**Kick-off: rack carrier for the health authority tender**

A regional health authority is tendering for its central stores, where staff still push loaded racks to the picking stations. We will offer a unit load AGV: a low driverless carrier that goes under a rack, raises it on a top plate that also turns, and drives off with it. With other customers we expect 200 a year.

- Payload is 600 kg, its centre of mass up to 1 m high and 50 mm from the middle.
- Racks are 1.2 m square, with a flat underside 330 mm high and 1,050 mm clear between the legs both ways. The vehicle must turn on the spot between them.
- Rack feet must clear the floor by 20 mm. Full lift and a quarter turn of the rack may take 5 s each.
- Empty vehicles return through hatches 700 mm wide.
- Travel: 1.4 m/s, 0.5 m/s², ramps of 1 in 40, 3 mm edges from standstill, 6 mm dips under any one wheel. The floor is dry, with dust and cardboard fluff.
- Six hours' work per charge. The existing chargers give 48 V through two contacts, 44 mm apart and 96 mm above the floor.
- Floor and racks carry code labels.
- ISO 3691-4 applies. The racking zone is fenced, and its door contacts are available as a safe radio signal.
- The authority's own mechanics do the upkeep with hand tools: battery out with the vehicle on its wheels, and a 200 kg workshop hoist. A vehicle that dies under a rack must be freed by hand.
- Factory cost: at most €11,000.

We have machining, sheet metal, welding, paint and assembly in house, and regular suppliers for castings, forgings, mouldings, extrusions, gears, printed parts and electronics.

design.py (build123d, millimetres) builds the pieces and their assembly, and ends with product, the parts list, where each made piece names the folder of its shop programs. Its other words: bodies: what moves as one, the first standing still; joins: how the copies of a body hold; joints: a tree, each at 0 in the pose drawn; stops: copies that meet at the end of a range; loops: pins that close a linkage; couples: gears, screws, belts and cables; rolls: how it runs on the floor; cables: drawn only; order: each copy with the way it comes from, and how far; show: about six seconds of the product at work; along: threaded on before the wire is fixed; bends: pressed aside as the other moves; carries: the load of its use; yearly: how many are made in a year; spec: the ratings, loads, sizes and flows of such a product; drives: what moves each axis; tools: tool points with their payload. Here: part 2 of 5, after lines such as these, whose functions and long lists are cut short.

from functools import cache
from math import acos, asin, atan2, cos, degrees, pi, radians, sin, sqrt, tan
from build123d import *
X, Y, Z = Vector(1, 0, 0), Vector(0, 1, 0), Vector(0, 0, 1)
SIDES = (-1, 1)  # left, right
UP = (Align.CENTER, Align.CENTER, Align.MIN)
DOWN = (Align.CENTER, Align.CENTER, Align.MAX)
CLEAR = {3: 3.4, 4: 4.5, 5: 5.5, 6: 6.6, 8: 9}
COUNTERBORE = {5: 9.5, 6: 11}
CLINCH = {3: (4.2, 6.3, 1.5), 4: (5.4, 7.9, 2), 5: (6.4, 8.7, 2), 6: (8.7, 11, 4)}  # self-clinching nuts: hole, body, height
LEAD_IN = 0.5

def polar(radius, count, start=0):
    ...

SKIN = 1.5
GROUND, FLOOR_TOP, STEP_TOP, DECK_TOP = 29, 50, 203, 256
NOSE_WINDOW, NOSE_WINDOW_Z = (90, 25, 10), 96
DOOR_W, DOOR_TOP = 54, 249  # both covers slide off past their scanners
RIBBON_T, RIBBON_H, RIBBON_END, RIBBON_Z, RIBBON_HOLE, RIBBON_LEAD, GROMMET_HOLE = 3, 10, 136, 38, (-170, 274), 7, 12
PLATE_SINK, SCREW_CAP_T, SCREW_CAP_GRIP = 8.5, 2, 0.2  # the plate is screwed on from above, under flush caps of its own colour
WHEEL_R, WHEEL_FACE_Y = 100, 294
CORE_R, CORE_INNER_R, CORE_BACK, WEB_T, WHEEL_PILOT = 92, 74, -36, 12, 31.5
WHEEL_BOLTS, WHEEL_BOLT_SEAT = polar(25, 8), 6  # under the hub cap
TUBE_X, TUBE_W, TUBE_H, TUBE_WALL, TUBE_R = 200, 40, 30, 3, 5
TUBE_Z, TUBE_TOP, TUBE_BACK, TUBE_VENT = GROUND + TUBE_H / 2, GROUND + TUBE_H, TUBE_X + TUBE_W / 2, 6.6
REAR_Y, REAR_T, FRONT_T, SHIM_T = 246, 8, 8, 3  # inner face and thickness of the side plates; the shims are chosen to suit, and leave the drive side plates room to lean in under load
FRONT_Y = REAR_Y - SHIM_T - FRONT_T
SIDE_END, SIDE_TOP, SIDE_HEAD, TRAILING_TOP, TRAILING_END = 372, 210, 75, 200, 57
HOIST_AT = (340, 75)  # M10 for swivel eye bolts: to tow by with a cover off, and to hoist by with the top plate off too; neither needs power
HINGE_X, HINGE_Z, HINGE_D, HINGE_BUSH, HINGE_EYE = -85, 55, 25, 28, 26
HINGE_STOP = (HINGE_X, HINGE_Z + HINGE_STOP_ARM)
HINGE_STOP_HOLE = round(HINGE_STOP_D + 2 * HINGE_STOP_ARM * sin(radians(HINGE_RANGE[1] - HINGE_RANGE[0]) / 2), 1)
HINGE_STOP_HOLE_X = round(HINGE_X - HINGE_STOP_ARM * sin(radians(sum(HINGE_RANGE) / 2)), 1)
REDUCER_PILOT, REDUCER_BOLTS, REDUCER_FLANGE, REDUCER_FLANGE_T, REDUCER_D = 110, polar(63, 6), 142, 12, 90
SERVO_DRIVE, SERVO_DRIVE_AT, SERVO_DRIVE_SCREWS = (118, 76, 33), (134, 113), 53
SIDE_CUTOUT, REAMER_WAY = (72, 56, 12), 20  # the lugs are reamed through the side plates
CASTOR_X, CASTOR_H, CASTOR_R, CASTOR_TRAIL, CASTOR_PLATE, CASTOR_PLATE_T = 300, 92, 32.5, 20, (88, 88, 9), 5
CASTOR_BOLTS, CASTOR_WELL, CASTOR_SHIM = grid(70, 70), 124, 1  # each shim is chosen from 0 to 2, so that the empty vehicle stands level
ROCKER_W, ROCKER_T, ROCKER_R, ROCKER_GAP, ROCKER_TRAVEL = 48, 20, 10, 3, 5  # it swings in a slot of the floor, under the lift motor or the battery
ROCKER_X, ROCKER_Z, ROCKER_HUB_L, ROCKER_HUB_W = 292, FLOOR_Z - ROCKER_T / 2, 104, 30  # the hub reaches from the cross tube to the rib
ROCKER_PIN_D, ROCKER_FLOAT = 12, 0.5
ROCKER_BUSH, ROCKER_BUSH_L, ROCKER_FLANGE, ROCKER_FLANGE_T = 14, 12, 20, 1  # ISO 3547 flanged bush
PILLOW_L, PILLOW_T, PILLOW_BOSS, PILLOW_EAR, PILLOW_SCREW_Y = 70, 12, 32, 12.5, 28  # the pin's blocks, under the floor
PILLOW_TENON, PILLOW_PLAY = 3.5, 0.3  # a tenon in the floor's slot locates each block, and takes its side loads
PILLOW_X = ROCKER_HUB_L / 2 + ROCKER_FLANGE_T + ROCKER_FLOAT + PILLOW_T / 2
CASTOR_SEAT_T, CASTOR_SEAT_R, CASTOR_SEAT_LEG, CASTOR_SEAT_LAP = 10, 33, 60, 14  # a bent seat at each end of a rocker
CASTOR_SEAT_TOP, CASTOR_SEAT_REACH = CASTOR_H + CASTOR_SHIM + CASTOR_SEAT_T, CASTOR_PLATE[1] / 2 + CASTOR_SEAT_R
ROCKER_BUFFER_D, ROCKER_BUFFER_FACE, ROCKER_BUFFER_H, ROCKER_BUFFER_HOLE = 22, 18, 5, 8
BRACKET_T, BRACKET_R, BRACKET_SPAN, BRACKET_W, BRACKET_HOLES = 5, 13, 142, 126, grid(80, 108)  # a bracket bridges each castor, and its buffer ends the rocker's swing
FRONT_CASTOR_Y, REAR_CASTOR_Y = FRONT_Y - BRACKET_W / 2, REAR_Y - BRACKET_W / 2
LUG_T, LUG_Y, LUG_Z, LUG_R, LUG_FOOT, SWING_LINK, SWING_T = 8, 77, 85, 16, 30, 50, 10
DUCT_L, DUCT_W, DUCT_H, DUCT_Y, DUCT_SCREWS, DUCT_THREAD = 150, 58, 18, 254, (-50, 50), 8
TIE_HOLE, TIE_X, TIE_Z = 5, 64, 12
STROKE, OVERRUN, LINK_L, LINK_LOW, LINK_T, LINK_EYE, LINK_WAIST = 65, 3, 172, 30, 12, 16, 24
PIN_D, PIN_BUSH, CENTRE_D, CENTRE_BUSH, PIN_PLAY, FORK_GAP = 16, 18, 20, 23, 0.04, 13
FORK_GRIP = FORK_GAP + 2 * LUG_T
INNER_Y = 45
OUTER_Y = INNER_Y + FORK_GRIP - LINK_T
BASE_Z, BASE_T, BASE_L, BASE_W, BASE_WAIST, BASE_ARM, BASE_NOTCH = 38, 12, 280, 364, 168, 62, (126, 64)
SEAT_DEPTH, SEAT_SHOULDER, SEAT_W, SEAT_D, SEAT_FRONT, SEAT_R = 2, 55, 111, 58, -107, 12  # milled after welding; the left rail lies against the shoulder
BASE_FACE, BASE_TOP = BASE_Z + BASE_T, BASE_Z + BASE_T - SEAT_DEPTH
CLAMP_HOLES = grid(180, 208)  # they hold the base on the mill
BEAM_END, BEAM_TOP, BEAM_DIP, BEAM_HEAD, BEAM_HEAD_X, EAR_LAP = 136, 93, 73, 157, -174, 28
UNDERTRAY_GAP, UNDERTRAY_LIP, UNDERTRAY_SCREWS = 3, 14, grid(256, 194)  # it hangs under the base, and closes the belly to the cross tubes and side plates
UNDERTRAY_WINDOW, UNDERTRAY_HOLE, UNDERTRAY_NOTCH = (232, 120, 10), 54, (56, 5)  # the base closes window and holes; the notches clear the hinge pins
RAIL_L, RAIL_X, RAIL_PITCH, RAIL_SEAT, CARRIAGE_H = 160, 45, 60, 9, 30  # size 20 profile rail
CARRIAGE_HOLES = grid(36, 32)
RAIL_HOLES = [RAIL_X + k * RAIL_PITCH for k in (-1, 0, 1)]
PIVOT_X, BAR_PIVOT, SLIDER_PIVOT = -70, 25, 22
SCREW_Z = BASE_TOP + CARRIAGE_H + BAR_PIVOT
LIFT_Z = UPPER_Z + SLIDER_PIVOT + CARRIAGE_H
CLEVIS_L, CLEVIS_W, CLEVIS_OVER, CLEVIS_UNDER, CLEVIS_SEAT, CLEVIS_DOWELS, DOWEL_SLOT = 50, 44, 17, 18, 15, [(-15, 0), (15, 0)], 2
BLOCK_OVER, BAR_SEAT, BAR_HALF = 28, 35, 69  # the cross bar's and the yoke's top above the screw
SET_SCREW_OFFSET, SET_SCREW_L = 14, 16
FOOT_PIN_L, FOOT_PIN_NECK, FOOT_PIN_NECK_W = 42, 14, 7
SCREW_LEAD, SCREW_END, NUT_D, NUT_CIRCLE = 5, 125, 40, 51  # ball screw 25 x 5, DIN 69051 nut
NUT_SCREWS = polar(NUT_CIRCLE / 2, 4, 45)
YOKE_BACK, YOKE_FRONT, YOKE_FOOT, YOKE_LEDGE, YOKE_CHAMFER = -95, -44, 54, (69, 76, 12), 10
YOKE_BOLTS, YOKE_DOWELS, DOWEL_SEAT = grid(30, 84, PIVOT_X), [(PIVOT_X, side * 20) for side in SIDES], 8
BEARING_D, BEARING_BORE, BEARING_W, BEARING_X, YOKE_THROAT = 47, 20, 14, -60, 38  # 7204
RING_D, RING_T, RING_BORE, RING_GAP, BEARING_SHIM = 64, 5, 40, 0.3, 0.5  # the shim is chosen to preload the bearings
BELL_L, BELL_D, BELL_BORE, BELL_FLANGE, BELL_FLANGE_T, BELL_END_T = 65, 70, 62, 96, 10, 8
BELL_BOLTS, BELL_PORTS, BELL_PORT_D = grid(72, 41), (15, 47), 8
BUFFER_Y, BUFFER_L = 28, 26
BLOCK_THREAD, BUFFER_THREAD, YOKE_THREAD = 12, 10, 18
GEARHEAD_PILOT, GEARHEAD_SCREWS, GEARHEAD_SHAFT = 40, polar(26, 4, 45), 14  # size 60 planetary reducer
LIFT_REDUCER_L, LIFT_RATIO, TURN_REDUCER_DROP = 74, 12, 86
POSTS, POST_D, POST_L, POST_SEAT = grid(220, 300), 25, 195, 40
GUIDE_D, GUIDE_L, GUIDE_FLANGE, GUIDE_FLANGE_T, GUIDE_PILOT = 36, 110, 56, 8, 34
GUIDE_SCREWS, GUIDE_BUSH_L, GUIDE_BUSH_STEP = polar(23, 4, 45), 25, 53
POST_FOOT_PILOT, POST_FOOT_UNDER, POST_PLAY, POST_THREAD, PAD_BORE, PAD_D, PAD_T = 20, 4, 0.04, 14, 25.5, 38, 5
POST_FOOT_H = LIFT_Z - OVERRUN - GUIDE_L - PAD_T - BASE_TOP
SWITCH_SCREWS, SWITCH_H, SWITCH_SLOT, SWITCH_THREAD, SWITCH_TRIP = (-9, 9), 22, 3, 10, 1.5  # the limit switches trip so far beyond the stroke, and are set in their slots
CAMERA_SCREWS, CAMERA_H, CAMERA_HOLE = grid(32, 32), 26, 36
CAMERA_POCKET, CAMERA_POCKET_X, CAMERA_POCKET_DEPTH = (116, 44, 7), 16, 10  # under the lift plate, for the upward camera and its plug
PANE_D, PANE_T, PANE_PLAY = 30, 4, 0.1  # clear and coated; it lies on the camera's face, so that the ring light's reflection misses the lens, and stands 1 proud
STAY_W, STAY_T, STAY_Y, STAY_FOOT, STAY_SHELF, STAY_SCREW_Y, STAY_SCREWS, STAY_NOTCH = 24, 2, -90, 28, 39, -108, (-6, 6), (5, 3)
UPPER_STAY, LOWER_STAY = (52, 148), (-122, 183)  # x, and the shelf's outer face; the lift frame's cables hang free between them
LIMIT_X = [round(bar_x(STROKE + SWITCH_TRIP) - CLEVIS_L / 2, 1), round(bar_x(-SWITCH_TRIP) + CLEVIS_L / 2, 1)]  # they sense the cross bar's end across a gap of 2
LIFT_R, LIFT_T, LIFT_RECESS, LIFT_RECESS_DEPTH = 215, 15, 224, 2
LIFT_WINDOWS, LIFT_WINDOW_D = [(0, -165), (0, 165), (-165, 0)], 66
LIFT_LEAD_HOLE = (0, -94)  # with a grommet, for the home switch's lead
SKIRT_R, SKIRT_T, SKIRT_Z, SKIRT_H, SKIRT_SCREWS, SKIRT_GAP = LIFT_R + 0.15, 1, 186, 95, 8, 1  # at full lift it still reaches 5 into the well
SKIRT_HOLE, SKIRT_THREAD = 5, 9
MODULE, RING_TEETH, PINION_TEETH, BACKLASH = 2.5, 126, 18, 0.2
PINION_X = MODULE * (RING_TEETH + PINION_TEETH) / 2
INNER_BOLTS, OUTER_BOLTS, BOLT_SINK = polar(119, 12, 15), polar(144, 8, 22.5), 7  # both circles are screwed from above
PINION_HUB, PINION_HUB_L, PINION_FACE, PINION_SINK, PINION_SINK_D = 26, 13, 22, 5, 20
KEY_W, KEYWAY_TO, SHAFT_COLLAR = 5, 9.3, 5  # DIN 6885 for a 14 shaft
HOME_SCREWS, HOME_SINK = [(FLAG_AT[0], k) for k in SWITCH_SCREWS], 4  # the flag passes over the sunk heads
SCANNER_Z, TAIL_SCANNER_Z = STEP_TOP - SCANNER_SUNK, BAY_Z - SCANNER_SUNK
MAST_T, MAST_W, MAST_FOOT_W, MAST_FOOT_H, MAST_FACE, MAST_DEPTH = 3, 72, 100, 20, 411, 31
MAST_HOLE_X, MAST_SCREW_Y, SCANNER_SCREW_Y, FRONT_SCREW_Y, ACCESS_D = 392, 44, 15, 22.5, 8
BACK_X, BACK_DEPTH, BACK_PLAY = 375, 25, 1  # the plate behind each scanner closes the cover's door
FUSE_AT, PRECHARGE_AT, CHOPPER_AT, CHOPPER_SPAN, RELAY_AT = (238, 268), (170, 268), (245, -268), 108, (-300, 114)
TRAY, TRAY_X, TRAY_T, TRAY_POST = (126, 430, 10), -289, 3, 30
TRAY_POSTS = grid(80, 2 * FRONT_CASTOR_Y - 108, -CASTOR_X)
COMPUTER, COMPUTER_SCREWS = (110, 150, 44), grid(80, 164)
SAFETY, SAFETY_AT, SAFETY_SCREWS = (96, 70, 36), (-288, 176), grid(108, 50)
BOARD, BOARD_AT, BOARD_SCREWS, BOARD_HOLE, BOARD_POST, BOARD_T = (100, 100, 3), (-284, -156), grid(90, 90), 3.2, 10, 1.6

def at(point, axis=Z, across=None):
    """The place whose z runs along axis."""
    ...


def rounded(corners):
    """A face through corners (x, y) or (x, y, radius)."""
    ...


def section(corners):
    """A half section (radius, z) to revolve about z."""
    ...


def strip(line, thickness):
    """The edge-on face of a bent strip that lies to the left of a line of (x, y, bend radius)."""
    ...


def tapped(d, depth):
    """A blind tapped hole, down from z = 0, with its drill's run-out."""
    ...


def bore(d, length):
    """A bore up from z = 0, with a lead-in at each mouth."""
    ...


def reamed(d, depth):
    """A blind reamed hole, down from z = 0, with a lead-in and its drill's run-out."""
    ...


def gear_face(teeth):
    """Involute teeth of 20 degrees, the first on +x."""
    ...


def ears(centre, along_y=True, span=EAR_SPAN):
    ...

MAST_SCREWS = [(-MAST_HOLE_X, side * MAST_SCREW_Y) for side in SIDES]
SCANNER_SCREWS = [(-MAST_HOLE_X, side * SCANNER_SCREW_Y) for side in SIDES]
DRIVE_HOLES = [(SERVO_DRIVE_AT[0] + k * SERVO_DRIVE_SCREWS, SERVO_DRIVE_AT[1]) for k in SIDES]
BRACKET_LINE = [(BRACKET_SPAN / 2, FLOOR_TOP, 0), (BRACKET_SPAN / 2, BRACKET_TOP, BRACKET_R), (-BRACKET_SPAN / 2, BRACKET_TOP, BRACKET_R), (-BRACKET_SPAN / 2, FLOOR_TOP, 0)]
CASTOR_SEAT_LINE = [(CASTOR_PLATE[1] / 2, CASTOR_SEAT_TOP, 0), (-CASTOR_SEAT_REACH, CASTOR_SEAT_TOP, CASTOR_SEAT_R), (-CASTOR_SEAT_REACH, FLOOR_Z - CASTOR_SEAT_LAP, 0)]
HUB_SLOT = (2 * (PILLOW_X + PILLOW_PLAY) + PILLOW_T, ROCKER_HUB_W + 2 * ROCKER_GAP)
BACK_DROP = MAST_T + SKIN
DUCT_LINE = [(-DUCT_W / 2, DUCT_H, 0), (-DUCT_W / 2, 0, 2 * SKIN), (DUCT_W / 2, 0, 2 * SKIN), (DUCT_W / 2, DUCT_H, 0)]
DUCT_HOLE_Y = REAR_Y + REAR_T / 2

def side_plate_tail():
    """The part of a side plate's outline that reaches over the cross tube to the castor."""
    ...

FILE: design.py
def make_drive_side_plate():
    nose = HINGE_X - HINGE_EYE
    with BuildPart() as plate:
        with BuildSketch():
            add(rounded([(SIDE_HEAD, SIDE_TOP, 10), *side_plate_tail(), (nose, GROUND, 24), (nose, HINGE_STOP[1], 20), (-SIDE_HEAD, SIDE_TOP, 10)][::-1]))
            with Locations(SERVO_DRIVE_AT):
                RectangleRounded(*SIDE_CUTOUT, mode=Mode.SUBTRACT)
            with Locations((TUBE_X, LUG_Z)):
                Circle(REAMER_WAY / 2, mode=Mode.SUBTRACT)
        extrude(amount=REAR_T)
        for spot, d in (((0, WHEEL_R), REDUCER_PILOT), ((HINGE_X, HINGE_Z), HINGE_D)):
            with Locations(spot):
                add(bore(d, REAR_T), mode=Mode.SUBTRACT)
        for d, spots in ((8, [HINGE_STOP, *shifted(REDUCER_BOLTS, (0, WHEEL_R))]), (4, DRIVE_HOLES), (10, [HOIST_AT]), (TUBE_VENT, [(TUBE_X, TUBE_Z)])):
            with Locations(*spots):
                Hole(d / 2)
        with Locations(*[at((x, SIDE_TOP, REAR_T / 2), Y) for x in DUCT_SCREWS]):
            add(tapped(4, DUCT_THREAD), mode=Mode.SUBTRACT)
    return plate.part


def make_trailing_side_plate():
    """Drawn with its castor toward +x."""
    with BuildPart() as plate:
        with BuildSketch():
            add(rounded([(TRAILING_END, TRAILING_TOP, 20), (110, TRAILING_TOP, 20), *side_plate_tail(), (TRAILING_END, GROUND, 24)]))
            with Locations(SERVO_DRIVE_AT):
                RectangleRounded(*SIDE_CUTOUT, mode=Mode.SUBTRACT)
            with Locations((TUBE_X, LUG_Z)):
                Circle(REAMER_WAY / 2, mode=Mode.SUBTRACT)
        extrude(amount=FRONT_T)
        with Locations((-HINGE_X, HINGE_Z)):
            add(bore(HINGE_BUSH, FRONT_T), mode=Mode.SUBTRACT)
        for d, spots in ((HINGE_STOP_HOLE, [(-HINGE_STOP_HOLE_X, HINGE_STOP[1])]), (4, DRIVE_HOLES), (10, [HOIST_AT]), (TUBE_VENT, [(TUBE_X, TUBE_Z)])):
            with Locations(*spots):
                Hole(d / 2)
    return plate.part


def make_castor_shim():
    with BuildPart() as shim:
        with BuildSketch():
            RectangleRounded(*CASTOR_PLATE)
            with Locations(*CASTOR_BOLTS):
                Circle(CLEAR[8] / 2, mode=Mode.SUBTRACT)
        extrude(amount=CASTOR_SHIM)
    return shim.part


def make_castor_bracket():
    with BuildPart() as bracket:
        extrude(Plane.XZ * strip(BRACKET_LINE, BRACKET_T), BRACKET_W / 2, both=True)
        for d, spots in ((ROCKER_BUFFER_HOLE, [(0, 0)]), (5, BRACKET_HOLES)):
            with Locations(*spots):
                Hole(d / 2)
    return bracket.part


def rocker(castor_y):
    """The x axis is the pin's, and the origin the middle of the hub; drawn for the front end."""
    with BuildPart() as beam:
        with BuildSketch() as cross:
            Rectangle(ROCKER_HUB_L, ROCKER_HUB_W)
            with Locations((ROCKER_X - CASTOR_X, 0)):
                Rectangle(ROCKER_W, 2 * (castor_y - CASTOR_SEAT_REACH))
            fillet(cross.vertices().sort_by_distance((0, 0, 0))[:4], ROCKER_R)
        extrude(amount=ROCKER_T / 2, both=True)
        with Locations(at((-ROCKER_HUB_L / 2, 0, 0), X)):
            add(bore(ROCKER_BUSH, ROCKER_HUB_L), mode=Mode.SUBTRACT)
    return beam.part


def make_front_rocker():
    return rocker(FRONT_CASTOR_Y)


def make_rear_rocker():
    return rocker(REAR_CASTOR_Y)


def make_castor_seat():
    """The z axis is the castor's, and the rocker lies toward -y."""
    with BuildPart() as seat:
        extrude(Plane.YZ * strip(CASTOR_SEAT_LINE, CASTOR_SEAT_T), CASTOR_SEAT_LEG / 2, both=True)
        with BuildSketch(Plane.XY.offset(CASTOR_SEAT_TOP)):
            RectangleRounded(*CASTOR_PLATE)
        extrude(amount=-CASTOR_SEAT_T)
        with Locations(*CASTOR_BOLTS):
            Hole(8 / 2)
    return seat.part


def make_rocker_block():
    """The z axis is the pin's, and y points up."""
    face = ROCKER_T / 2
    ear, tenon = face - PILLOW_EAR, (HUB_SLOT[1] - PILLOW_PLAY) / 2
    half = [(PILLOW_BOSS / 2, -face, 3), (PILLOW_BOSS / 2, ear, 3), (PILLOW_L / 2, ear, 1), (PILLOW_L / 2, face), (tenon, face), (tenon, face + PILLOW_TENON, 1)]
    with BuildPart() as block:
        add(lug(half + [(-x, *rest) for x, *rest in half[::-1]], (0, 0), ROCKER_PIN_D, PILLOW_T))
        with Locations(*[at((side * PILLOW_SCREW_Y, face, PILLOW_T / 2), Y) for side in SIDES]):
            Hole(CLEAR[4] / 2)
    return block.part


def lug(corners, pin, d, thickness):
    with BuildPart() as plate:
        extrude(rounded(corners), thickness, dir=Z)
        with Locations(pin):
            add(bore(d, thickness), mode=Mode.SUBTRACT)
    return plate.part


def make_frame_lug():
    half = LUG_FOOT / 2
    return lug([(-half, TUBE_TOP), (half, TUBE_TOP), (half, LUG_Z + half, half - 1), (-half, LUG_Z + half, half - 1)], (0, LUG_Z), PIN_D, LUG_T)


LIMIT_SCREWS = [(x + k, BEAM_TOP, LINK_T / 2) for x in LIMIT_X for k in SWITCH_SCREWS]
SWING_Z = LUG_Z + SWING_LINK


def make_side_beam():
    """It carries the lift base from pivot to pivot, and dips under the yoke."""
    under, top = LUG_Z - LUG_R, LUG_Z + LUG_R
    tail = [(BEAM_END, BASE_FACE), (170, under, 20), (TUBE_X + LUG_R, under, LUG_R - 1), (TUBE_X + LUG_R, top, LUG_R - 1), (170, top, 20), (150, BEAM_TOP, 20)]
    dip = [(-35, BEAM_TOP, 6), (YOKE_FRONT + 4, BEAM_DIP, 6), (YOKE_BACK - 5, BEAM_DIP, 6)]
    nose = [(-132, BEAM_HEAD, 10), (BEAM_HEAD_X, BEAM_HEAD, 6), (BEAM_HEAD_X, 105, 20), (-BEAM_END, BASE_FACE)]
    with BuildPart() as beam:
        add(lug(tail + dip + nose, (TUBE_X, LUG_Z), PIN_BUSH, LINK_T))
        with Locations(*[at(spot, Y) for spot in LIMIT_SCREWS]):
            add(tapped(3, SWITCH_THREAD), mode=Mode.SUBTRACT)
    return beam.part


def make_front_ear():
    root, tip, under, top = BEAM_HEAD_X + EAR_LAP, -TUBE_X - LUG_R, SWING_Z - LUG_R, SWING_Z + LUG_R
    return lug([(root, under, 4), (root, top, 4), (tip, top, LUG_R - 1), (tip, under, LUG_R - 1)], (-TUBE_X, SWING_Z), PIN_D, LUG_T)


def make_swing_link():
    with BuildPart() as link:
        with BuildSketch():
            SlotCenterToCenter(SWING_LINK, 2 * LINK_EYE, rotation=90)
        extrude(amount=SWING_T)
        with GridLocations(0, SWING_LINK, 1, 2):
            add(bore(PIN_BUSH, SWING_T), mode=Mode.SUBTRACT)
    return link.part


def mast_line(top):
    return [(MAST_DEPTH - MAST_FACE, top, 0), (-MAST_FACE, top, 2 * MAST_T), (-MAST_FACE, FLOOR_TOP, 2 * MAST_T), (MAST_DEPTH - MAST_FACE, FLOOR_TOP, 0)]


def scanner_mast(top):
    with BuildPart() as mast:
        extrude(Plane.XZ * strip(mast_line(top), MAST_T), MAST_FOOT_W / 2, both=True)
        with Locations(*[(-MAST_FACE, side * (MAST_W + MAST_FOOT_W) / 4, FLOOR_TOP + MAST_FOOT_H) for side in SIDES]):
            Box(2 * MAST_DEPTH, (MAST_FOOT_W - MAST_W) / 2, top, align=UP, mode=Mode.SUBTRACT)
        for d, spots, z in ((CLEAR[5], MAST_SCREWS, FLOOR_TOP), (ACCESS_D, SCANNER_SCREWS, FLOOR_TOP), (CLEAR[3], SCANNER_SCREWS, top)):
            with Locations(*[(x, y, z) for x, y in spots]):
                Hole(d / 2, MAST_T)
        with Locations(*[at((-MAST_FACE, side * FRONT_SCREW_Y, NOSE_WINDOW_Z), X) for side in SIDES]):
            Hole(CLEAR[4] / 2, MAST_T)
    return mast.part


def make_scanner_mast():
    return scanner_mast(SCANNER_Z)


def make_tail_mast():
    return scanner_mast(TAIL_SCANNER_Z)


def back_line(mast_top):
    foot = mast_top - BACK_DROP
    return [(-BACK_X - BACK_DEPTH, foot, 0), (-BACK_X, foot, 2 * SKIN), (-BACK_X, DOOR_TOP - BACK_PLAY, 0)]


def scanner_back(mast_top):
    with BuildPart() as back:
        extrude(Plane.XZ * strip(back_line(mast_top), SKIN), DOOR_W / 2 - BACK_PLAY, both=True)
        with Locations(*[(x, y, mast_top - BACK_DROP) for x, y in SCANNER_SCREWS]):
            Hole(CLEAR[3] / 2)
    return back.part


def make_scanner_back():
    return scanner_back(SCANNER_Z)


def make_tail_scanner_back():
    return scanner_back(TAIL_SCANNER_Z)


def make_cable_duct():
    with BuildPart() as duct:
        extrude(Plane.YZ * strip(DUCT_LINE, SKIN), DUCT_L / 2, both=True)
        with Locations(*[(x, DUCT_HOLE_Y - DUCT_Y) for x in DUCT_SCREWS]):
            Hole(CLEAR[4] / 2)
        with Locations(*[at((end * TIE_X, 0, TIE_Z), Y) for end in SIDES]):
            Hole(TIE_HOLE / 2)  # for cable ties
    return duct.part


def shifted(spots, centre):
    return [(centre[0] + x, centre[1] + y) for x, y in spots]


TRAY_NUTS = {4: shifted(COMPUTER_SCREWS, (TRAY_X, 0)) + shifted(SAFETY_SCREWS, SAFETY_AT) + ears(RELAY_AT, False), 3: shifted(BOARD_SCREWS, BOARD_AT)}


def make_control_tray():
    with BuildPart() as tray:
        with BuildSketch():
            with Locations((TRAY_X, 0)):
                RectangleRounded(*TRAY)
            for d, spots in [*[(CLINCH[d][0], spots) for d, spots in TRAY_NUTS.items()], (6.6, TRAY_POSTS)]:
                with Locations(*spots):
                    Circle(d / 2, mode=Mode.SUBTRACT)
        extrude(amount=TRAY_T)
    return tray.part


def make_interface_board():
    with BuildPart() as board:
        with BuildSketch():
            RectangleRounded(*BOARD)
            with Locations(*BOARD_SCREWS):
                Circle(BOARD_HOLE / 2, mode=Mode.SUBTRACT)
        extrude(amount=BOARD_T)
    return board.part


# Pins: the head bears at z = 0, the shank points to -z; grooves to DIN 471
CIRCLIPS = {12: (11.5, 1, 1.8, 3.3), 16: (15.2, 1, 2.2, 3.7), 20: (19, 1.2, 2.6, 4), 25: (23.9, 1.2, 3, 4.4)}  # groove, thickness, width, lug
PIN_FLOAT, PIN_TAIL = 0.8, 2.5


def pin_section(d, grip, head_d, head_t):
    groove, clip = CIRCLIPS[d][:2]
    r, near = (d - PIN_PLAY) / 2, -grip - PIN_FLOAT
    far = near - clip - 0.1
    return [(0, head_t), (head_d / 2 - LEAD_IN, head_t), (head_d / 2, head_t - LEAD_IN), (head_d / 2, 0), (r, 0), (r, near), (groove / 2, near), (groove / 2, far), (r, far),
            (r, far - PIN_TAIL + LEAD_IN), (r - LEAD_IN, far - PIN_TAIL), (0, far - PIN_TAIL)]


HINGE_GRIP = FRONT_T + SHIM_T + REAR_T
HINGE_PIN, LINK_PIN = (HINGE_D, HINGE_GRIP, 31, 2), (PIN_D, FORK_GRIP, 21, 3)
# Shafts that run through both scissors: diameter, and half the width that they hold
CENTRE_SHAFT, CLEVIS_PIN, SLIDER_PIN = (CENTRE_D, OUTER_Y + LINK_T / 2), (PIN_D, INNER_Y + CLEVIS_W / 2), (PIN_D, OUTER_Y + CLEVIS_W / 2)
ROCKER_PIN = (ROCKER_PIN_D, PILLOW_X + PILLOW_T / 2)  # through a rocker and both its blocks


def shaft_section(d, half):
    end = [(r, -z) for r, z in pin_section(d, half - PIN_FLOAT / 2, d, 0)[5:]][::-1]
    return end + [(r, -z) for r, z in end[::-1]]


def turned(corners):
    with BuildPart() as piece:
        revolve(section(corners), Axis.Z)
    return piece.part


def make_hinge_pin():
    return turned(pin_section(*HINGE_PIN))


def make_link_pin():
    return turned(pin_section(*LINK_PIN))


def make_clevis_pin():
    return turned(shaft_section(*CLEVIS_PIN))


def make_slider_pin():
    return turned(shaft_section(*SLIDER_PIN))


def make_centre_shaft():
    return turned(shaft_section(*CENTRE_SHAFT))


def make_rocker_pin():
    return turned(shaft_section(*ROCKER_PIN))


def make_foot_pin():
    r = (PIN_D - PIN_PLAY) / 2
    with BuildPart() as pin:
        Cylinder(r, FOOT_PIN_L)
        chamfer(pin.edges().filter_by(GeomType.CIRCLE), LEAD_IN)
        with BuildSketch(Plane.XZ):
            with Locations(*[(FOOT_PIN_NECK / 2, side * SET_SCREW_OFFSET) for side in SIDES]):
                Rectangle(r, FOOT_PIN_NECK_W, align=(Align.MIN, Align.CENTER))
        revolve(axis=Axis.Z, mode=Mode.SUBTRACT)
    return pin.part


# Lift
POST_SCREWS = [spot for post in POSTS for spot in shifted(GUIDE_SCREWS, post)]
LOWER_STAY_SCREWS, UPPER_STAY_SCREWS = [[(x + k, STAY_SCREW_Y) for k in STAY_SCREWS] for x, z in (LOWER_STAY, UPPER_STAY)]
SEAT_TAPS = POST_SCREWS + [(x, side * INNER_Y) for side in SIDES for x in RAIL_HOLES]
CLEVIS_SCREWS, PIVOT_DOWELS = [[spot for side in SIDES for spot in shifted(spots, (PIVOT_X, side * INNER_Y))] for spots in (CARRIAGE_HOLES, CLEVIS_DOWELS)]
LIFT_TAPS = {6: INNER_BOLTS, 5: POST_SCREWS + CLEVIS_SCREWS + [(x, side * OUTER_Y) for side in SIDES for x in RAIL_HOLES], 4: UPPER_STAY_SCREWS, 3: HOME_SCREWS}
TURN_SCREWS = shifted(GEARHEAD_SCREWS, (PINION_X, 0))
SKIRT_WAYS = [Vector(x, y, 0) for x, y in polar(1, SKIRT_SCREWS, 180 / SKIRT_SCREWS)]
YOKE_HALF = OUTER_Y + CLEVIS_W / 2
YOKE_UNDER = BASE_TOP - SCREW_Z
YOKE_CORNERS = [(YOKE_FOOT, YOKE_UNDER, 0), (YOKE_LEDGE[0], YOKE_LEDGE[1] - SCREW_Z, YOKE_LEDGE[2]), (YOKE_HALF, YOKE_LEDGE[1] - SCREW_Z, 0), (YOKE_HALF, BLOCK_OVER - YOKE_CHAMFER, 0),
                (YOKE_HALF - YOKE_CHAMFER, BLOCK_OVER, 0)]
YOKE_OUTLINE = YOKE_CORNERS + [(-y, z, r) for y, z, r in YOKE_CORNERS[::-1]]
BAR_SCREWS = [spot for side in SIDES for spot in shifted(CARRIAGE_HOLES, (0, side * INNER_Y))]
SPACER_BORE, SPACER_D, SPACER_T = CENTRE_D + 0.3, 32, FORK_GRIP - 2 * LINK_T
LINK_SEATS = [(-LINK_L / 2, PIN_BUSH), (0, CENTRE_BUSH), (LINK_L / 2, PIN_BUSH)]
RAIL_SEAT_SIZE = (BASE_NOTCH[0] + SEAT_R + 3 - SEAT_FRONT, SEAT_W, SEAT_R)  # it runs out at the rear
RAIL_SEAT_AT = (SEAT_FRONT + RAIL_SEAT_SIZE[0] / 2, SEAT_W / 2 - SEAT_SHOULDER)
UNDERTRAY_END = TUBE_X - TUBE_W / 2 - UNDERTRAY_GAP
UNDERTRAY_LINE = [(-UNDERTRAY_END, UNDERTRAY_LIP, 0), (-UNDERTRAY_END, 0, 2 * SKIN), (UNDERTRAY_END, 0, 2 * SKIN), (UNDERTRAY_END, UNDERTRAY_LIP, 0)]


def base_blank():
    x, y, arm, waist, (notch_x, notch_y) = BASE_L / 2, BASE_W / 2, BASE_L / 2 - BASE_ARM, BASE_WAIST / 2, BASE_NOTCH
    quarter = [(notch_x, notch_y, 6), (x, notch_y, 6), (x, y, 20), (arm, y, 20), (arm, waist, 15)]
    half = quarter + [(-x, y, r) for x, y, r in quarter[::-1]]
    with BuildPart() as blank:
        extrude(rounded(half + [(-x, -y, r) for x, y, r in half]), BASE_T, dir=Z)
        for d, spots in [(5, SEAT_TAPS + UNDERTRAY_SCREWS), (4, LOWER_STAY_SCREWS), (CLEAR[8], YOKE_BOLTS + CLAMP_HOLES), (CLEAR[3], CAMERA_SCREWS), (CAMERA_HOLE, [(0, 0)]), (POST_FOOT_PILOT, POSTS), (6, YOKE_DOWELS)]:
            with Locations(*spots):
                Hole(d / 2)
    return blank.part

def make_lift_base():
    with BuildPart() as base:
        add(base_blank())
        with BuildSketch(Plane.XY.offset(BASE_T)):
            with Locations(RAIL_SEAT_AT):
                RectangleRounded(*RAIL_SEAT_SIZE)
            with Locations(*POSTS):
                Circle(SEAT_D / 2)
        extrude(amount=-SEAT_DEPTH, mode=Mode.SUBTRACT)
        with Locations(*[(x, y, BASE_T - SEAT_DEPTH) for x, y in YOKE_DOWELS]):
            CounterSinkHole(6 / 2, 6 / 2 + LEAD_IN, counter_sink_angle=90)
    return base.part


def make_undertray():
    front_half, (notch_l, notch_depth) = FRONT_Y - UNDERTRAY_GAP, UNDERTRAY_NOTCH
    with BuildPart() as tray:
        extrude(Plane.XZ * strip(UNDERTRAY_LINE, SKIN), REAR_Y - UNDERTRAY_GAP, both=True)
        with BuildSketch():
            for side in SIDES:
                edge = [(-TUBE_X, front_half), (HINGE_X - notch_l / 2, front_half), (HINGE_X - notch_l / 2, front_half - notch_depth, 2), (2 * UNDERTRAY_GAP - TRAILING_END, front_half - notch_depth, 2),
                        (2 * UNDERTRAY_GAP - TRAILING_END, REAR_Y), (-TUBE_X, REAR_Y)]
                add(rounded([(x, side * y, *radius) for x, y, *radius in edge][::side]))
            RectangleRounded(*UNDERTRAY_WINDOW)
            for d, spots in ((UNDERTRAY_HOLE, POSTS), (CLEAR[5], UNDERTRAY_SCREWS)):
                with Locations(*spots):
                    Circle(d / 2)
        extrude(amount=UNDERTRAY_LIP, mode=Mode.SUBTRACT)
    return tray.part


def stay_line(height):
    """Foot, web and shelf of a cable stay, in y and z."""
    return [(-STAY_FOOT, 0, 0), (0, 0, 2 * STAY_T), (0, height, 2 * STAY_T), (-STAY_SHELF, height, 0)]


UPPER_STAY_H, LOWER_STAY_H = LIFT_Z - UPPER_STAY[1], LOWER_STAY[1] - BASE_FACE


def cable_stay(height):
    """The cables are tied to the shelf, through its notch; the screws' driver passes its holes."""
    screws = [(x, STAY_SCREW_Y - STAY_Y) for x in STAY_SCREWS]
    with BuildPart() as stay:
        extrude(Plane.YZ * strip(stay_line(height), STAY_T), STAY_W / 2, both=True)
        for d, z in ((CLEAR[4], 0), (ACCESS_D, height)):
            with Locations(*[(x, y, z) for x, y in screws]):
                Hole(d / 2, STAY_T)
        with Locations((0, -STAY_SHELF, height)):
            Box(STAY_NOTCH[0], 2 * STAY_NOTCH[1], 2 * STAY_T, mode=Mode.SUBTRACT)
        with Locations(at((0, 0, height - 6 * STAY_T), Y)):
            Hole(TIE_HOLE / 2)
    return stay.part


def make_upper_cable_stay():
    return cable_stay(UPPER_STAY_H)


def make_lower_cable_stay():
    return cable_stay(LOWER_STAY_H)


def make_scissor_link():
    lean = (LINK_WAIST - LINK_EYE) / (LINK_L / 2)
    rise = sqrt(1 - lean**2)
    with BuildPart() as link:
        with BuildSketch():
            Circle(LINK_WAIST)
            with GridLocations(LINK_L, 0, 2, 1):
                Circle(LINK_EYE)
            for end in SIDES:
                flank = [(end * LINK_WAIST * lean, LINK_WAIST * rise), (end * (LINK_L / 2 + LINK_EYE * lean), LINK_EYE * rise)]
                Polygon(*flank, *[(x, -y) for x, y in flank[::-1]], align=None)
        extrude(amount=LINK_T)
        for x, d in LINK_SEATS:
            with Locations((x, 0)):
                add(bore(d, LINK_T), mode=Mode.SUBTRACT)
    return link.part


def ring(inner, outer, height):
    with BuildPart() as piece:
        Cylinder(outer / 2, height, align=UP)
        Hole(inner / 2)
    return piece.part


def make_link_spacer():
    return ring(SPACER_BORE, SPACER_D, SPACER_T)


def make_lift_pad():
    return ring(PAD_BORE, PAD_D, PAD_T)


def clevis(pivot):
    with BuildPart() as block:
        Box(CLEVIS_L, CLEVIS_W, pivot + CLEVIS_OVER, align=UP)
        with Locations((0, 0, pivot - CLEVIS_UNDER)):
            Box(CLEVIS_L, FORK_GAP, LINK_L, align=UP, mode=Mode.SUBTRACT)
        with Locations(*[(x, y, pivot + CLEVIS_OVER) for x, y in CARRIAGE_HOLES]):
            CounterBoreHole(CLEAR[5] / 2, COUNTERBORE[5] / 2, SLIDER_PIVOT + CLEVIS_OVER - CLEVIS_SEAT)
        with Locations(at((0, -CLEVIS_W / 2, pivot), Y)):
            add(bore(PIN_D, CLEVIS_W), mode=Mode.SUBTRACT)
    return block.part


def make_slider_clevis():
    return clevis(SLIDER_PIVOT)


def dowel_slot(dowels):
    """The second dowel only clocks the clevis or the yoke."""
    (x0, y0), (x1, y1) = dowels
    with BuildSketch() as slot:
        with Locations((x1, y1)):
            SlotCenterToCenter(DOWEL_SLOT, 6, rotation=degrees(atan2(y1 - y0, x1 - x0)))  # in line with the first dowel
    return slot.sketch


def make_pivot_clevis():
    with BuildPart() as block:
        add(clevis(SLIDER_PIVOT + CARRIAGE_H))
        with Locations(at((*CLEVIS_DOWELS[0], 0), -Z)):
            add(reamed(6, DOWEL_SEAT + 2), mode=Mode.SUBTRACT)
        extrude(dowel_slot(CLEVIS_DOWELS), DOWEL_SEAT + 2, dir=Z, mode=Mode.SUBTRACT)
    return block.part


def make_cross_bar():
    """The origin lies on the screw's axis, between the pins."""
    with BuildPart() as bar:
        with Locations((0, 0, -BAR_PIVOT)):
            Box(CLEVIS_L, 2 * BAR_HALF, BAR_PIVOT + BLOCK_OVER, align=UP)
        with Locations(*[(0, side * INNER_Y, -CLEVIS_UNDER) for side in SIDES]):
            Box(CLEVIS_L, FORK_GAP, LINK_L, align=UP, mode=Mode.SUBTRACT)
        with Locations(at((-CLEVIS_L / 2, 0, 0), X)):
            add(bore(NUT_D, CLEVIS_L), mode=Mode.SUBTRACT)
        with Locations(at((0, -BAR_HALF, 0), Y)):
            add(bore(PIN_D, 2 * BAR_HALF), mode=Mode.SUBTRACT)
        with Locations(*[(x, y, BLOCK_OVER) for x, y in BAR_SCREWS]):
            CounterBoreHole(CLEAR[5] / 2, COUNTERBORE[5] / 2, BAR_PIVOT + BLOCK_OVER - BAR_SEAT)
        with Locations(*[(0, side * (INNER_Y - SET_SCREW_OFFSET)) for side in SIDES]):
            Cylinder(6 / 2, BLOCK_OVER, align=UP, mode=Mode.SUBTRACT)
        with Locations(*[at((CLEVIS_L / 2, y, z), X) for y, z in NUT_SCREWS]):
            add(tapped(6, BLOCK_THREAD), mode=Mode.SUBTRACT)
    return bar.part


def make_yoke():
    """The x axis is the screw's."""
    with BuildPart() as yoke:
        extrude(Plane.YZ.offset(YOKE_BACK) * rounded(YOKE_OUTLINE), YOKE_FRONT - YOKE_BACK, dir=X)
        with Locations(*[(PIVOT_X, side * OUTER_Y, -CLEVIS_UNDER) for side in SIDES]):
            Box(LINK_L, FORK_GAP, LINK_L, align=UP, mode=Mode.SUBTRACT)
        with Locations(at((YOKE_BACK, 0, 0), -X)):
            CounterBoreHole(YOKE_THROAT / 2, BEARING_D / 2, BEARING_X - YOKE_BACK)
            Cone(BEARING_D / 2, BEARING_D / 2 + LEAD_IN, LEAD_IN, align=DOWN, mode=Mode.SUBTRACT)
        with Locations(*[at((PIVOT_X, side * YOKE_HALF, 0), Y * side) for side in SIDES]):
            add(reamed(PIN_D, CLEVIS_W), mode=Mode.SUBTRACT)
        with Locations(*[(PIVOT_X, side * (OUTER_Y - SET_SCREW_OFFSET)) for side in SIDES]):
            Cylinder(6 / 2, BLOCK_OVER, align=UP, mode=Mode.SUBTRACT)
        with Locations(*[at((YOKE_BACK, y, z), -X) for y, z in BELL_BOLTS]):
            add(tapped(6, BLOCK_THREAD), mode=Mode.SUBTRACT)
        with Locations(*[at((YOKE_FRONT, side * BUFFER_Y, 0), X) for side in SIDES]):
            add(tapped(6, BUFFER_THREAD), mode=Mode.SUBTRACT)
        with Locations(*[at((x, y, YOKE_UNDER), -Z) for x, y in YOKE_BOLTS]):
            add(tapped(8, YOKE_THREAD), mode=Mode.SUBTRACT)
        with Locations(at((*YOKE_DOWELS[0], YOKE_UNDER), -Z)):
            add(reamed(6, DOWEL_SEAT + 2), mode=Mode.SUBTRACT)
        extrude(Plane.XY.offset(YOKE_UNDER) * dowel_slot(YOKE_DOWELS), DOWEL_SEAT + 2, dir=Z, mode=Mode.SUBTRACT)
        chamfer(yoke.edges(Select.LAST).group_by(Axis.Z)[0], LEAD_IN)
    return yoke.part


# The bell and the ring lie along z from the yoke's back
RING_NOSE = BEARING_X - 2 * BEARING_W - BEARING_SHIM - YOKE_BACK
RING_SECTION = [(RING_BORE / 2, -RING_NOSE), (BEARING_D / 2 - 0.02 - LEAD_IN, -RING_NOSE), (BEARING_D / 2 - 0.02, LEAD_IN - RING_NOSE), (BEARING_D / 2 - 0.02, RING_GAP), (RING_D / 2 - 0.02, RING_GAP),
                (RING_D / 2 - 0.02, RING_T - LEAD_IN), (RING_D / 2 - 0.02 - LEAD_IN, RING_T), (RING_BORE / 2, RING_T)]
BELL_INSIDE = [(RING_D / 2 + LEAD_IN, 0), (RING_D / 2, LEAD_IN), (RING_D / 2, RING_T), (BELL_BORE / 2, RING_T), (BELL_BORE / 2, BELL_L - BELL_END_T), (GEARHEAD_PILOT / 2, BELL_L - BELL_END_T),
               (GEARHEAD_PILOT / 2, BELL_L - LEAD_IN), (GEARHEAD_PILOT / 2 + LEAD_IN, BELL_L)]
BELL_OUTSIDE = [(BELL_D / 2 - LEAD_IN, BELL_L), (BELL_D / 2, BELL_L - LEAD_IN), (BELL_D / 2, BELL_FLANGE_T), (BELL_FLANGE / 2, BELL_FLANGE_T), (BELL_FLANGE / 2, 0)]
POST_BORE, POST_BORE_Z = POST_D + POST_PLAY, POST_FOOT_H - POST_SEAT
POST_FOOT_SECTION = [(CLEAR[8] / 2, -POST_FOOT_UNDER), (POST_FOOT_PILOT / 2 - 0.02 - LEAD_IN, -POST_FOOT_UNDER), (POST_FOOT_PILOT / 2 - 0.02, LEAD_IN - POST_FOOT_UNDER), (POST_FOOT_PILOT / 2 - 0.02, 0), (GUIDE_FLANGE / 2, 0), (GUIDE_FLANGE / 2, GUIDE_FLANGE_T),
                     (GUIDE_D / 2, GUIDE_FLANGE_T), (GUIDE_D / 2, POST_FOOT_H), (POST_BORE / 2 + LEAD_IN, POST_FOOT_H), (POST_BORE / 2, POST_FOOT_H - LEAD_IN), (POST_BORE / 2, POST_BORE_Z), (CLEAR[8] / 2, POST_BORE_Z)]
GUIDE_SECTION = [(HINGE_BUSH / 2, 3 - LEAD_IN), (HINGE_BUSH / 2 + LEAD_IN, 3), (GUIDE_PILOT / 2 - 0.02 - LEAD_IN, 3), (GUIDE_PILOT / 2 - 0.02, 3 - LEAD_IN), (GUIDE_PILOT / 2 - 0.02, 0), (GUIDE_FLANGE / 2, 0),
                 (GUIDE_FLANGE / 2, -GUIDE_FLANGE_T), (GUIDE_D / 2, -GUIDE_FLANGE_T), (GUIDE_D / 2, -GUIDE_L), (HINGE_BUSH / 2 + LEAD_IN, -GUIDE_L), (HINGE_BUSH / 2, LEAD_IN - GUIDE_L)]


def make_bearing_ring():
    return turned(RING_SECTION)


def make_motor_bell():
    with BuildPart() as bell:
        revolve(section(BELL_INSIDE + BELL_OUTSIDE), Axis.Z)
        with Locations(*BELL_BOLTS):
            Hole(CLEAR[6] / 2)
        with Locations(*[(x, y, BELL_L) for x, y in GEARHEAD_SCREWS]):
            Hole(CLEAR[5] / 2, BELL_END_T)
        with Locations(*[at((0, BELL_D / 2, z), Y) for z in BELL_PORTS]):
            Hole(BELL_PORT_D / 2, BELL_PORT_D)  # for the coupling's key
    return bell.part


def make_post_foot():
    with BuildPart() as foot:
        revolve(section(POST_FOOT_SECTION), Axis.Z)
        with Locations(*GUIDE_SCREWS):
            Hole(CLEAR[5] / 2)
    return foot.part


def make_guide_post():
    with BuildPart() as post:
        Cylinder(POST_D / 2, POST_L, align=UP)
        chamfer(post.edges().filter_by(GeomType.CIRCLE), 1)
        with Locations(at((0, 0, 0), -Z)):
            add(tapped(8, POST_THREAD), mode=Mode.SUBTRACT)
    return post.part


def make_guide_housing():
    with BuildPart() as housing:
        revolve(section(GUIDE_SECTION), Axis.Z)
        with Locations(*GUIDE_SCREWS):
            Hole(CLEAR[5] / 2)
    return housing.part


def make_lift_plate():
    with BuildPart() as plate:
        Cylinder(LIFT_R, LIFT_T, align=UP)
        with Locations((0, 0, LIFT_T)):
            Hole(LIFT_RECESS / 2, LIFT_RECESS_DEPTH)
        for d, spots in [*LIFT_TAPS.items(), (CLEAR[3], CAMERA_SCREWS), (PANE_D, [(0, 0)]), (LIFT_WINDOW_D, LIFT_WINDOWS), (GROMMET_HOLE, [LIFT_LEAD_HOLE]),
                         (GUIDE_PILOT, POSTS), (GEARHEAD_PILOT, [(PINION_X, 0)])]:
            with Locations(*spots):
                Hole(d / 2)
        with Locations(*[at((x, y, 0), -Z) for x, y in PIVOT_DOWELS]):
            add(reamed(6, DOWEL_SEAT), mode=Mode.SUBTRACT)
        with BuildSketch():
            with Locations((CAMERA_POCKET_X, 0)):
                RectangleRounded(*CAMERA_POCKET)
        extrude(amount=CAMERA_POCKET_DEPTH, mode=Mode.SUBTRACT)
        with Locations(*[(x, y, LIFT_T) for x, y in TURN_SCREWS]):
            CounterBoreHole(CLEAR[5] / 2, COUNTERBORE[5] / 2, BOLT_SINK)
        with Locations(*[at(way * LIFT_R + Z * (LIFT_T / 2), way) for way in SKIRT_WAYS]):
            add(tapped(4, SKIRT_THREAD), mode=Mode.SUBTRACT)
    return plate.part


def make_skirt():
    with BuildPart() as skirt:
        add(ring(2 * SKIRT_R, 2 * (SKIRT_R + SKIRT_T), SKIRT_H))
        with Locations((LIFT_R, 0, 0)):
            Box(4 * SKIRT_T, SKIRT_GAP, SKIRT_H, align=UP, mode=Mode.SUBTRACT)
        with Locations(*[at(way * LIFT_R + Z * (LIFT_Z + LIFT_T / 2 - SKIRT_Z), way) for way in SKIRT_WAYS]):
            Hole(SKIRT_HOLE / 2, 2 * SKIRT_T)
    return skirt.part


def make_pinion():
    with BuildPart() as pinion:
        Cylinder(PINION_HUB / 2, PINION_HUB_L, align=UP)
        extrude(Plane.XY.offset(PINION_HUB_L) * gear_face(PINION_TEETH), PINION_FACE, dir=Z)
        add(bore(GEARHEAD_SHAFT, PINION_HUB_L + PINION_FACE), mode=Mode.SUBTRACT)
        with Locations((0, 0, PINION_HUB_L + PINION_FACE)):
            Hole(PINION_SINK_D / 2, PINION_SINK)
        Box(KEYWAY_TO, KEY_W, PINION_HUB_L + PINION_FACE, align=(Align.MIN, Align.CENTER, Align.MIN), mode=Mode.SUBTRACT)
    return pinion.part


# Bought fasteners
def socket_key(across_flats, z, depth):
    with BuildPart() as key:
        with BuildSketch(Plane.XY.offset(z)):
            RegularPolygon(across_flats / 2, 6, major_radius=False)
        extrude(amount=-depth)
    return key.part


@cache
def make_screw(standard, d, length):
    tip = [(0, -length), (0.38 * d, -length), (d / 2, 0.12 * d - length)]
    if standard == "ISO4762":
        r, top, key = {3: 2.75, 4: 3.5, 5: 4.25, 6: 5, 8: 6.5}[d], d, {3: 2.5, 4: 3, 5: 4, 6: 5, 8: 6}[d]
        head = [(d / 2, 0), (r, 0), (r, 0.9 * top), (r - 0.1 * d, top)]
    elif standard == "ISO7380":
        r, top, key = {3: 2.85, 4: 3.8, 5: 4.75, 8: 7}[d], 0.55 * d, {3: 2, 4: 2.5, 5: 3, 8: 5}[d]
        head = [(d / 2, 0), (r, 0), (r, 0.15 * top), (0.8 * r, 0.65 * top), (0.48 * r, top)]
    elif standard == "ISO10642":
        top, key = 0, 0.625 * d
        head = [(d / 2, -0.62 * d), (1.12 * d, 0)]
    else:
        top, key = 0, d / 2
        head = [(d / 2, 0)]
    with BuildPart() as screw:
        revolve(section([*tip, *head, (0, top)]), Axis.Z)
        add(socket_key(key, top, 0.4 * d), mode=Mode.SUBTRACT)
    return screw.part


def make_clinch_nut(d):
    hole, body, height = CLINCH[d]
    return turned([(d / 2, -0.9), (hole / 2, -0.9), (hole / 2, 0), (body / 2, 0), (body / 2, height), (d / 2, height)])


def make_shoulder_screw(d, shoulder, grip, head):
    """Its shoulder seats at z = 0."""
    with BuildPart() as screw:
        revolve(section([(0, -d), (0.38 * d, -d), (d / 2, -0.88 * d), (d / 2, 0), (shoulder / 2, 0), (shoulder / 2, grip), (head / 2, grip), (head / 2, grip + 2.5, 0.5), (0, grip + 2.5)]), Axis.Z)
        add(socket_key(0.625 * d, grip + 2.5, 2), mode=Mode.SUBTRACT)
    return screw.part


def make_standoff(d, across_flats, length, stud):
    with BuildPart() as post:
        add(socket_key(across_flats, length, length))
        Cylinder(d / 2, stud, align=DOWN)
        with Locations((0, 0, length)):
            Hole(d / 2, 2 * d + 1)
    return post.part


def make_circlip(d):
    groove, thickness, width, lug_height = CIRCLIPS[d]
    inner = groove / 2
    with BuildPart() as clip:
        with BuildSketch():
            with Locations((0, 0.2 * width)):
                Circle(inner + 0.8 * width)
            Rectangle(0.6 * d, inner + lug_height, align=(Align.CENTER, Align.MAX))
            Circle(inner + lug_height, mode=Mode.INTERSECT)
            Circle(inner, mode=Mode.SUBTRACT)
            Rectangle(0.2 * d, d, align=(Align.CENTER, Align.MAX), mode=Mode.SUBTRACT)
        extrude(amount=-thickness)
    return clip.part


def make_dowel():
    with BuildPart() as dowel:
        Cylinder(3, 16, align=UP)
        chamfer(dowel.edges().filter_by(GeomType.CIRCLE), 0.6)
    return dowel.part


def make_grommet(plate, lead):
    r, top = GROMMET_HOLE / 2, plate + 2
    return turned([(lead / 2, -1.5), (r + 2, -1.5, 1), (r + 2, 0), (r, 0), (r, plate), (r + 0.6, plate), (r - 0.5, top), (lead / 2, top)])


def make_screw_cap():
    r = (COUNTERBORE[6] + SCREW_CAP_GRIP) / 2
    return turned([(0, 0), (r, 0), (r, LEAD_IN - SCREW_CAP_T), (r - LEAD_IN, -SCREW_CAP_T), (0, -SCREW_CAP_T)])


def make_camera_window():
    with BuildPart() as pane:
        Cylinder((PANE_D - PANE_PLAY) / 2, PANE_T, align=UP)
    return pane.part


PLUG_THREAD = 6
MOTOR_PLUG, SIGNAL_PLUG, SENSOR_PLUG = (16, 20, 42, 12), (12, 15, 38, 6), (8, 10, 32, 3)  # thread, body, length, cable


def make_plug(thread, body, length, lead):
    """Its socket's face lies at z = 0, and the cable leaves along z."""
    r, end = body / 2, length - PLUG_THREAD
    return turned([(thread / 2, -PLUG_THREAD), (r, -PLUG_THREAD), (r, 4), (r - 0.5, 4), (r - 0.5, end - 10), (lead / 2 + 1.5, end), (lead / 2 + 0.1, end), (lead / 2 + 0.1, 0), (thread / 2, 0)])


def make_socket_cap(thread, body, length, lead):
    return turned([(thread / 2, -PLUG_THREAD), (body / 2, -PLUG_THREAD), (body / 2, 2), (0, 2), (0, 0), (thread / 2, 0)])


def make_buffer():
    return turned([(0, -8), (3, -8), (3, 0), (10, 0), (10, BUFFER_L, 2), (0, BUFFER_L)])


def make_rocker_buffer():
    """Its head lies under z = 0, and its barbed stem passes the bracket."""
    r = ROCKER_BUFFER_HOLE / 2
    return turned([(0, -ROCKER_BUFFER_H), (ROCKER_BUFFER_FACE / 2, -ROCKER_BUFFER_H), (ROCKER_BUFFER_D / 2, 0), (r, 0), (r, BRACKET_T), (r + 0.6, BRACKET_T), (r - 1, BRACKET_T + 3), (0, BRACKET_T + 3)])


def make_rocker_bush():
    """Its flange bears at z = 0."""
    inner, outer, flange, end = ROCKER_PIN_D / 2, ROCKER_BUSH / 2, ROCKER_FLANGE / 2, ROCKER_FLANGE_T - ROCKER_BUSH_L
    return turned([(inner, end), (outer, end), (outer, 0), (flange, 0), (flange, ROCKER_FLANGE_T), (inner, ROCKER_FLANGE_T)])


# Bought drive units. A servo motor's flange lies at z = 0, its shaft points to +z, its plugs to +y
LARGE = dict(flange=80, pilot=70, circle=90, screw=6, shaft=19, key=6, reach=35, length=130, plate=10, plugs=(34, 10))
SMALL = dict(flange=60, pilot=50, circle=70, screw=5, shaft=14, key=KEY_W, reach=30, length=120, plate=8, plugs=(42, 13))
SHORT = dict(SMALL, length=100, plugs=(50, 28))
PLUG_H = 8


def motor_screws(size):
    return polar(size["circle"] / 2, 4, 45)


def motor_sockets(size):
    """Power with brake, and encoder."""
    return [(0, size["flange"] / 2 + PLUG_H, z - size["length"], Y, plug[0]) for z, plug in zip(size["plugs"], (MOTOR_PLUG, SIGNAL_PLUG))]


def make_motor(size):
    side, length, notch = size["flange"], size["length"], size["circle"] / 2 / sqrt(2) - size["screw"] - 0.5
    with BuildPart() as motor:
        with BuildSketch():
            RectangleRounded(side, side, 5)
        extrude(amount=-size["plate"])
        for start, end, less in ((size["plate"], length - 58, 1), (length - 58, length - 26, 0), (length - 26, length, 4)):  # stator, brake, encoder
            with BuildSketch(Plane.XY.offset(-start)):
                Rectangle(side - less, 2 * notch - less)
                Rectangle(2 * notch - less, side - less)
                Circle(side / 2 - less)
            extrude(amount=start - end)
        Cylinder(size["pilot"] / 2, 3, align=UP)
        for x, y, z, axis, d in motor_sockets(size):
            with Locations((x, y - PLUG_THREAD - 4.5, z)):
                Box(20, 8, 18)
            add(socket_boss(x, y, z, axis, d))
        with Locations(*motor_screws(size)):
            Hole(CLEAR[size["screw"]] / 2)
        add(motor_rotor(size, 0.05), mode=Mode.SUBTRACT)
    return motor.part


def key_on(radius, z, length, width, play=0):
    with BuildPart() as key:
        with BuildSketch(Plane.YZ):
            with Locations((0, z)):
                SlotOverall(length, width + 2 * play, rotation=90)
        extrude(amount=radius + 0.4 * width + play)
    return key.part


def motor_rotor(size, play=0):
    r, core, length = size["shaft"] / 2 + play, 0.27 * size["flange"] + 10 * play, size["length"]
    return turned([(0, size["reach"]), (r - 1, size["reach"]), (r, size["reach"] - 1), (r, play - 16), (core, play - 16), (core, 64 - length - play), (r, 64 - length - play), (r, 8 - length - play), (0, 8 - length - play)])


def make_rotor(size):
    with BuildPart() as rotor:
        add(motor_rotor(size))
        add(key_on(size["shaft"] / 2, size["reach"] - 13, 20, size["key"]))
    return rotor.part


def input_shaft(size, length, play=0):
    """A reducer's input hub and sun shaft, up from the motor's flange."""
    hub, top = size["shaft"] / 2 + 7 + play, size["reach"] + 4 + play
    return turned([(0, 5 - play), (hub, 5 - play), (hub, top), (6 + play, top), (6 + play, length + play), (0, length + play)])


def make_reducer_input(size, length):
    with BuildPart() as shaft:
        add(input_shaft(size, length))
        Cylinder(size["shaft"] / 2, size["reach"] + 1, align=UP, mode=Mode.SUBTRACT)
        Box((size["shaft"] + size["key"]) / 2 - 0.2, size["key"], size["reach"] + 1, align=(Align.MIN, Align.CENTER, Align.MIN), mode=Mode.SUBTRACT)
    return shaft.part


def motor_adapter(size, height):
    with BuildPart() as adapter:
        with BuildSketch():
            RectangleRounded(size["flange"], size["flange"], 5)
        extrude(amount=height)
        Hole(size["pilot"] / 2, 3.5)
        Hole(size["shaft"] / 2 + 4, 6)
        with Locations(*motor_screws(size)):
            Hole(size["screw"] / 2, 14)
    return adapter.part


WHEEL_REDUCER_BACK, WHEEL_REDUCER_FACE, WHEEL_INPUT_L, LIFT_INPUT_L, TURN_INPUT_L, TURN_MOTOR_Y = -30, WHEEL_FACE_Y - REAR_Y, 64, 59, 39.5, 50


def wheel_carrier(play=0):
    face = WHEEL_REDUCER_FACE
    return turned([(0, 25 - play), (37 + play, 25 - play), (37 + play, face - 8 + play), (31.5 + play, face - 8 + play), (31.5 + play, face), (WHEEL_PILOT / 2 - 0.01, face), (WHEEL_PILOT / 2 - 0.01, face + 4), (0, face + 4)])


def make_wheel_reducer():
    pilot, flange = REDUCER_PILOT / 2 - 0.04, REAR_T + REDUCER_FLANGE_T
    with BuildPart() as housing:
        revolve(section([(0, 0), (pilot - LEAD_IN, 0), (pilot, LEAD_IN), (pilot, REAR_T), (REDUCER_FLANGE / 2, REAR_T), (REDUCER_FLANGE / 2, flange), (REDUCER_D / 2, flange),
                         (REDUCER_D / 2, WHEEL_REDUCER_FACE - 5), (REDUCER_D / 2 - 1, WHEEL_REDUCER_FACE - 4), (0, WHEEL_REDUCER_FACE - 4)]), Axis.Z)
        with Locations((0, 0, WHEEL_REDUCER_BACK)):
            add(motor_adapter(LARGE, -WHEEL_REDUCER_BACK))
            add(input_shaft(LARGE, WHEEL_INPUT_L, 0.05), mode=Mode.SUBTRACT)
        add(wheel_carrier(0.05), mode=Mode.SUBTRACT)
        with Locations(*REDUCER_BOLTS):
            Hole(CLEAR[8] / 2)
    return housing.part


def make_wheel_reducer_output():
    with BuildPart() as carrier:
        add(wheel_carrier())
        with Locations((0, 0, WHEEL_REDUCER_BACK)):
            add(input_shaft(LARGE, WHEEL_INPUT_L, 0.1), mode=Mode.SUBTRACT)
        with Locations(*[(x, y, WHEEL_REDUCER_FACE) for x, y in WHEEL_BOLTS]):
            Hole(6 / 2, 13)
    return carrier.part


GEARHEAD_REACH = SHAFT_COLLAR + PINION_HUB_L + PINION_FACE - PINION_SINK - 0.5


def gearhead_shaft(depth, play=0):
    r = GEARHEAD_SHAFT / 2
    return turned([(0, -depth - play), (10 + play, -depth - play), (10 + play, -16 - play), (20 + play, -16 - play), (20 + play, play - 6), (10 + play, play - 6), (10 + play, SHAFT_COLLAR), (r, SHAFT_COLLAR),
                   (r, GEARHEAD_REACH - 0.5), (r - 0.5, GEARHEAD_REACH), (0, GEARHEAD_REACH)])


def gearhead_body(length, depth):
    with BuildPart() as body:
        Cylinder(30, length, align=DOWN)
        with Locations(*GEARHEAD_SCREWS):
            Hole(5 / 2, 10)
        Cylinder(GEARHEAD_PILOT / 2 - 0.01, 3, align=UP)
        add(gearhead_shaft(depth, 0.05), mode=Mode.SUBTRACT)
    return body.part


def make_gearhead_output(depth):
    with BuildPart() as shaft:
        add(gearhead_shaft(depth))
        add(key_on(GEARHEAD_SHAFT / 2, GEARHEAD_REACH - 12, 20, KEY_W))
        with Locations((0, 0, GEARHEAD_REACH)):
            Hole(5 / 2, 12)
    return shaft.part


LIFT_OUTPUT_DEPTH, TURN_OUTPUT_DEPTH = 20, TURN_REDUCER_DROP + 10
TURN_INPUT = at((0, -TURN_MOTOR_Y, -TURN_REDUCER_DROP), Y, -Z)


def make_lift_reducer():
    with BuildPart() as housing:
        add(gearhead_body(LIFT_REDUCER_L - 20, LIFT_OUTPUT_DEPTH))
        with Locations((0, 0, -LIFT_REDUCER_L)):
            add(motor_adapter(SMALL, 20))
            add(input_shaft(SMALL, LIFT_INPUT_L, 0.05), mode=Mode.SUBTRACT)
    return housing.part


def make_lift_reducer_output():
    with BuildPart() as carrier:
        add(make_gearhead_output(LIFT_OUTPUT_DEPTH))
        with Locations((0, 0, -LIFT_REDUCER_L)):
            add(input_shaft(SMALL, LIFT_INPUT_L, 0.1), mode=Mode.SUBTRACT)
    return carrier.part


def make_turn_reducer():
    with BuildPart() as housing:
        with Locations((0, 0, -TURN_REDUCER_DROP)):
            Box(60, 60, 60)
        chamfer(housing.edges().filter_by(Axis.Y), 4)
        add(gearhead_body(TURN_REDUCER_DROP - 30, TURN_OUTPUT_DEPTH))
        add(gearhead_shaft(TURN_OUTPUT_DEPTH, 0.05), mode=Mode.SUBTRACT)
        with Locations(TURN_INPUT):
            add(motor_adapter(SMALL, TURN_MOTOR_Y - 30))
            add(input_shaft(SMALL, TURN_INPUT_L, 0.05), mode=Mode.SUBTRACT)
    return housing.part


# The ball screw lies along z, from its shoulder at the bearings toward the nut
SCREW_JOURNAL, SCREW_TAIL, LOCK_NUT_L, COUPLING_L, COUPLING_FROM = 40, 62, 10, 46, 43


def make_ball_screw():
    length = SCREW_END - BEARING_X
    with BuildPart() as screw:
        revolve(section([(0, -SCREW_TAIL), (6.5, -SCREW_TAIL), (7, 0.5 - SCREW_TAIL), (7, -SCREW_JOURNAL), (BEARING_BORE / 2, -SCREW_JOURNAL), (BEARING_BORE / 2, 0), (12.5, 0), (12.5, length - 2), (10.5, length), (0, length)]), Axis.Z)
        add(key_on(7, 10 - SCREW_TAIL, 16, KEY_W))
    return screw.part
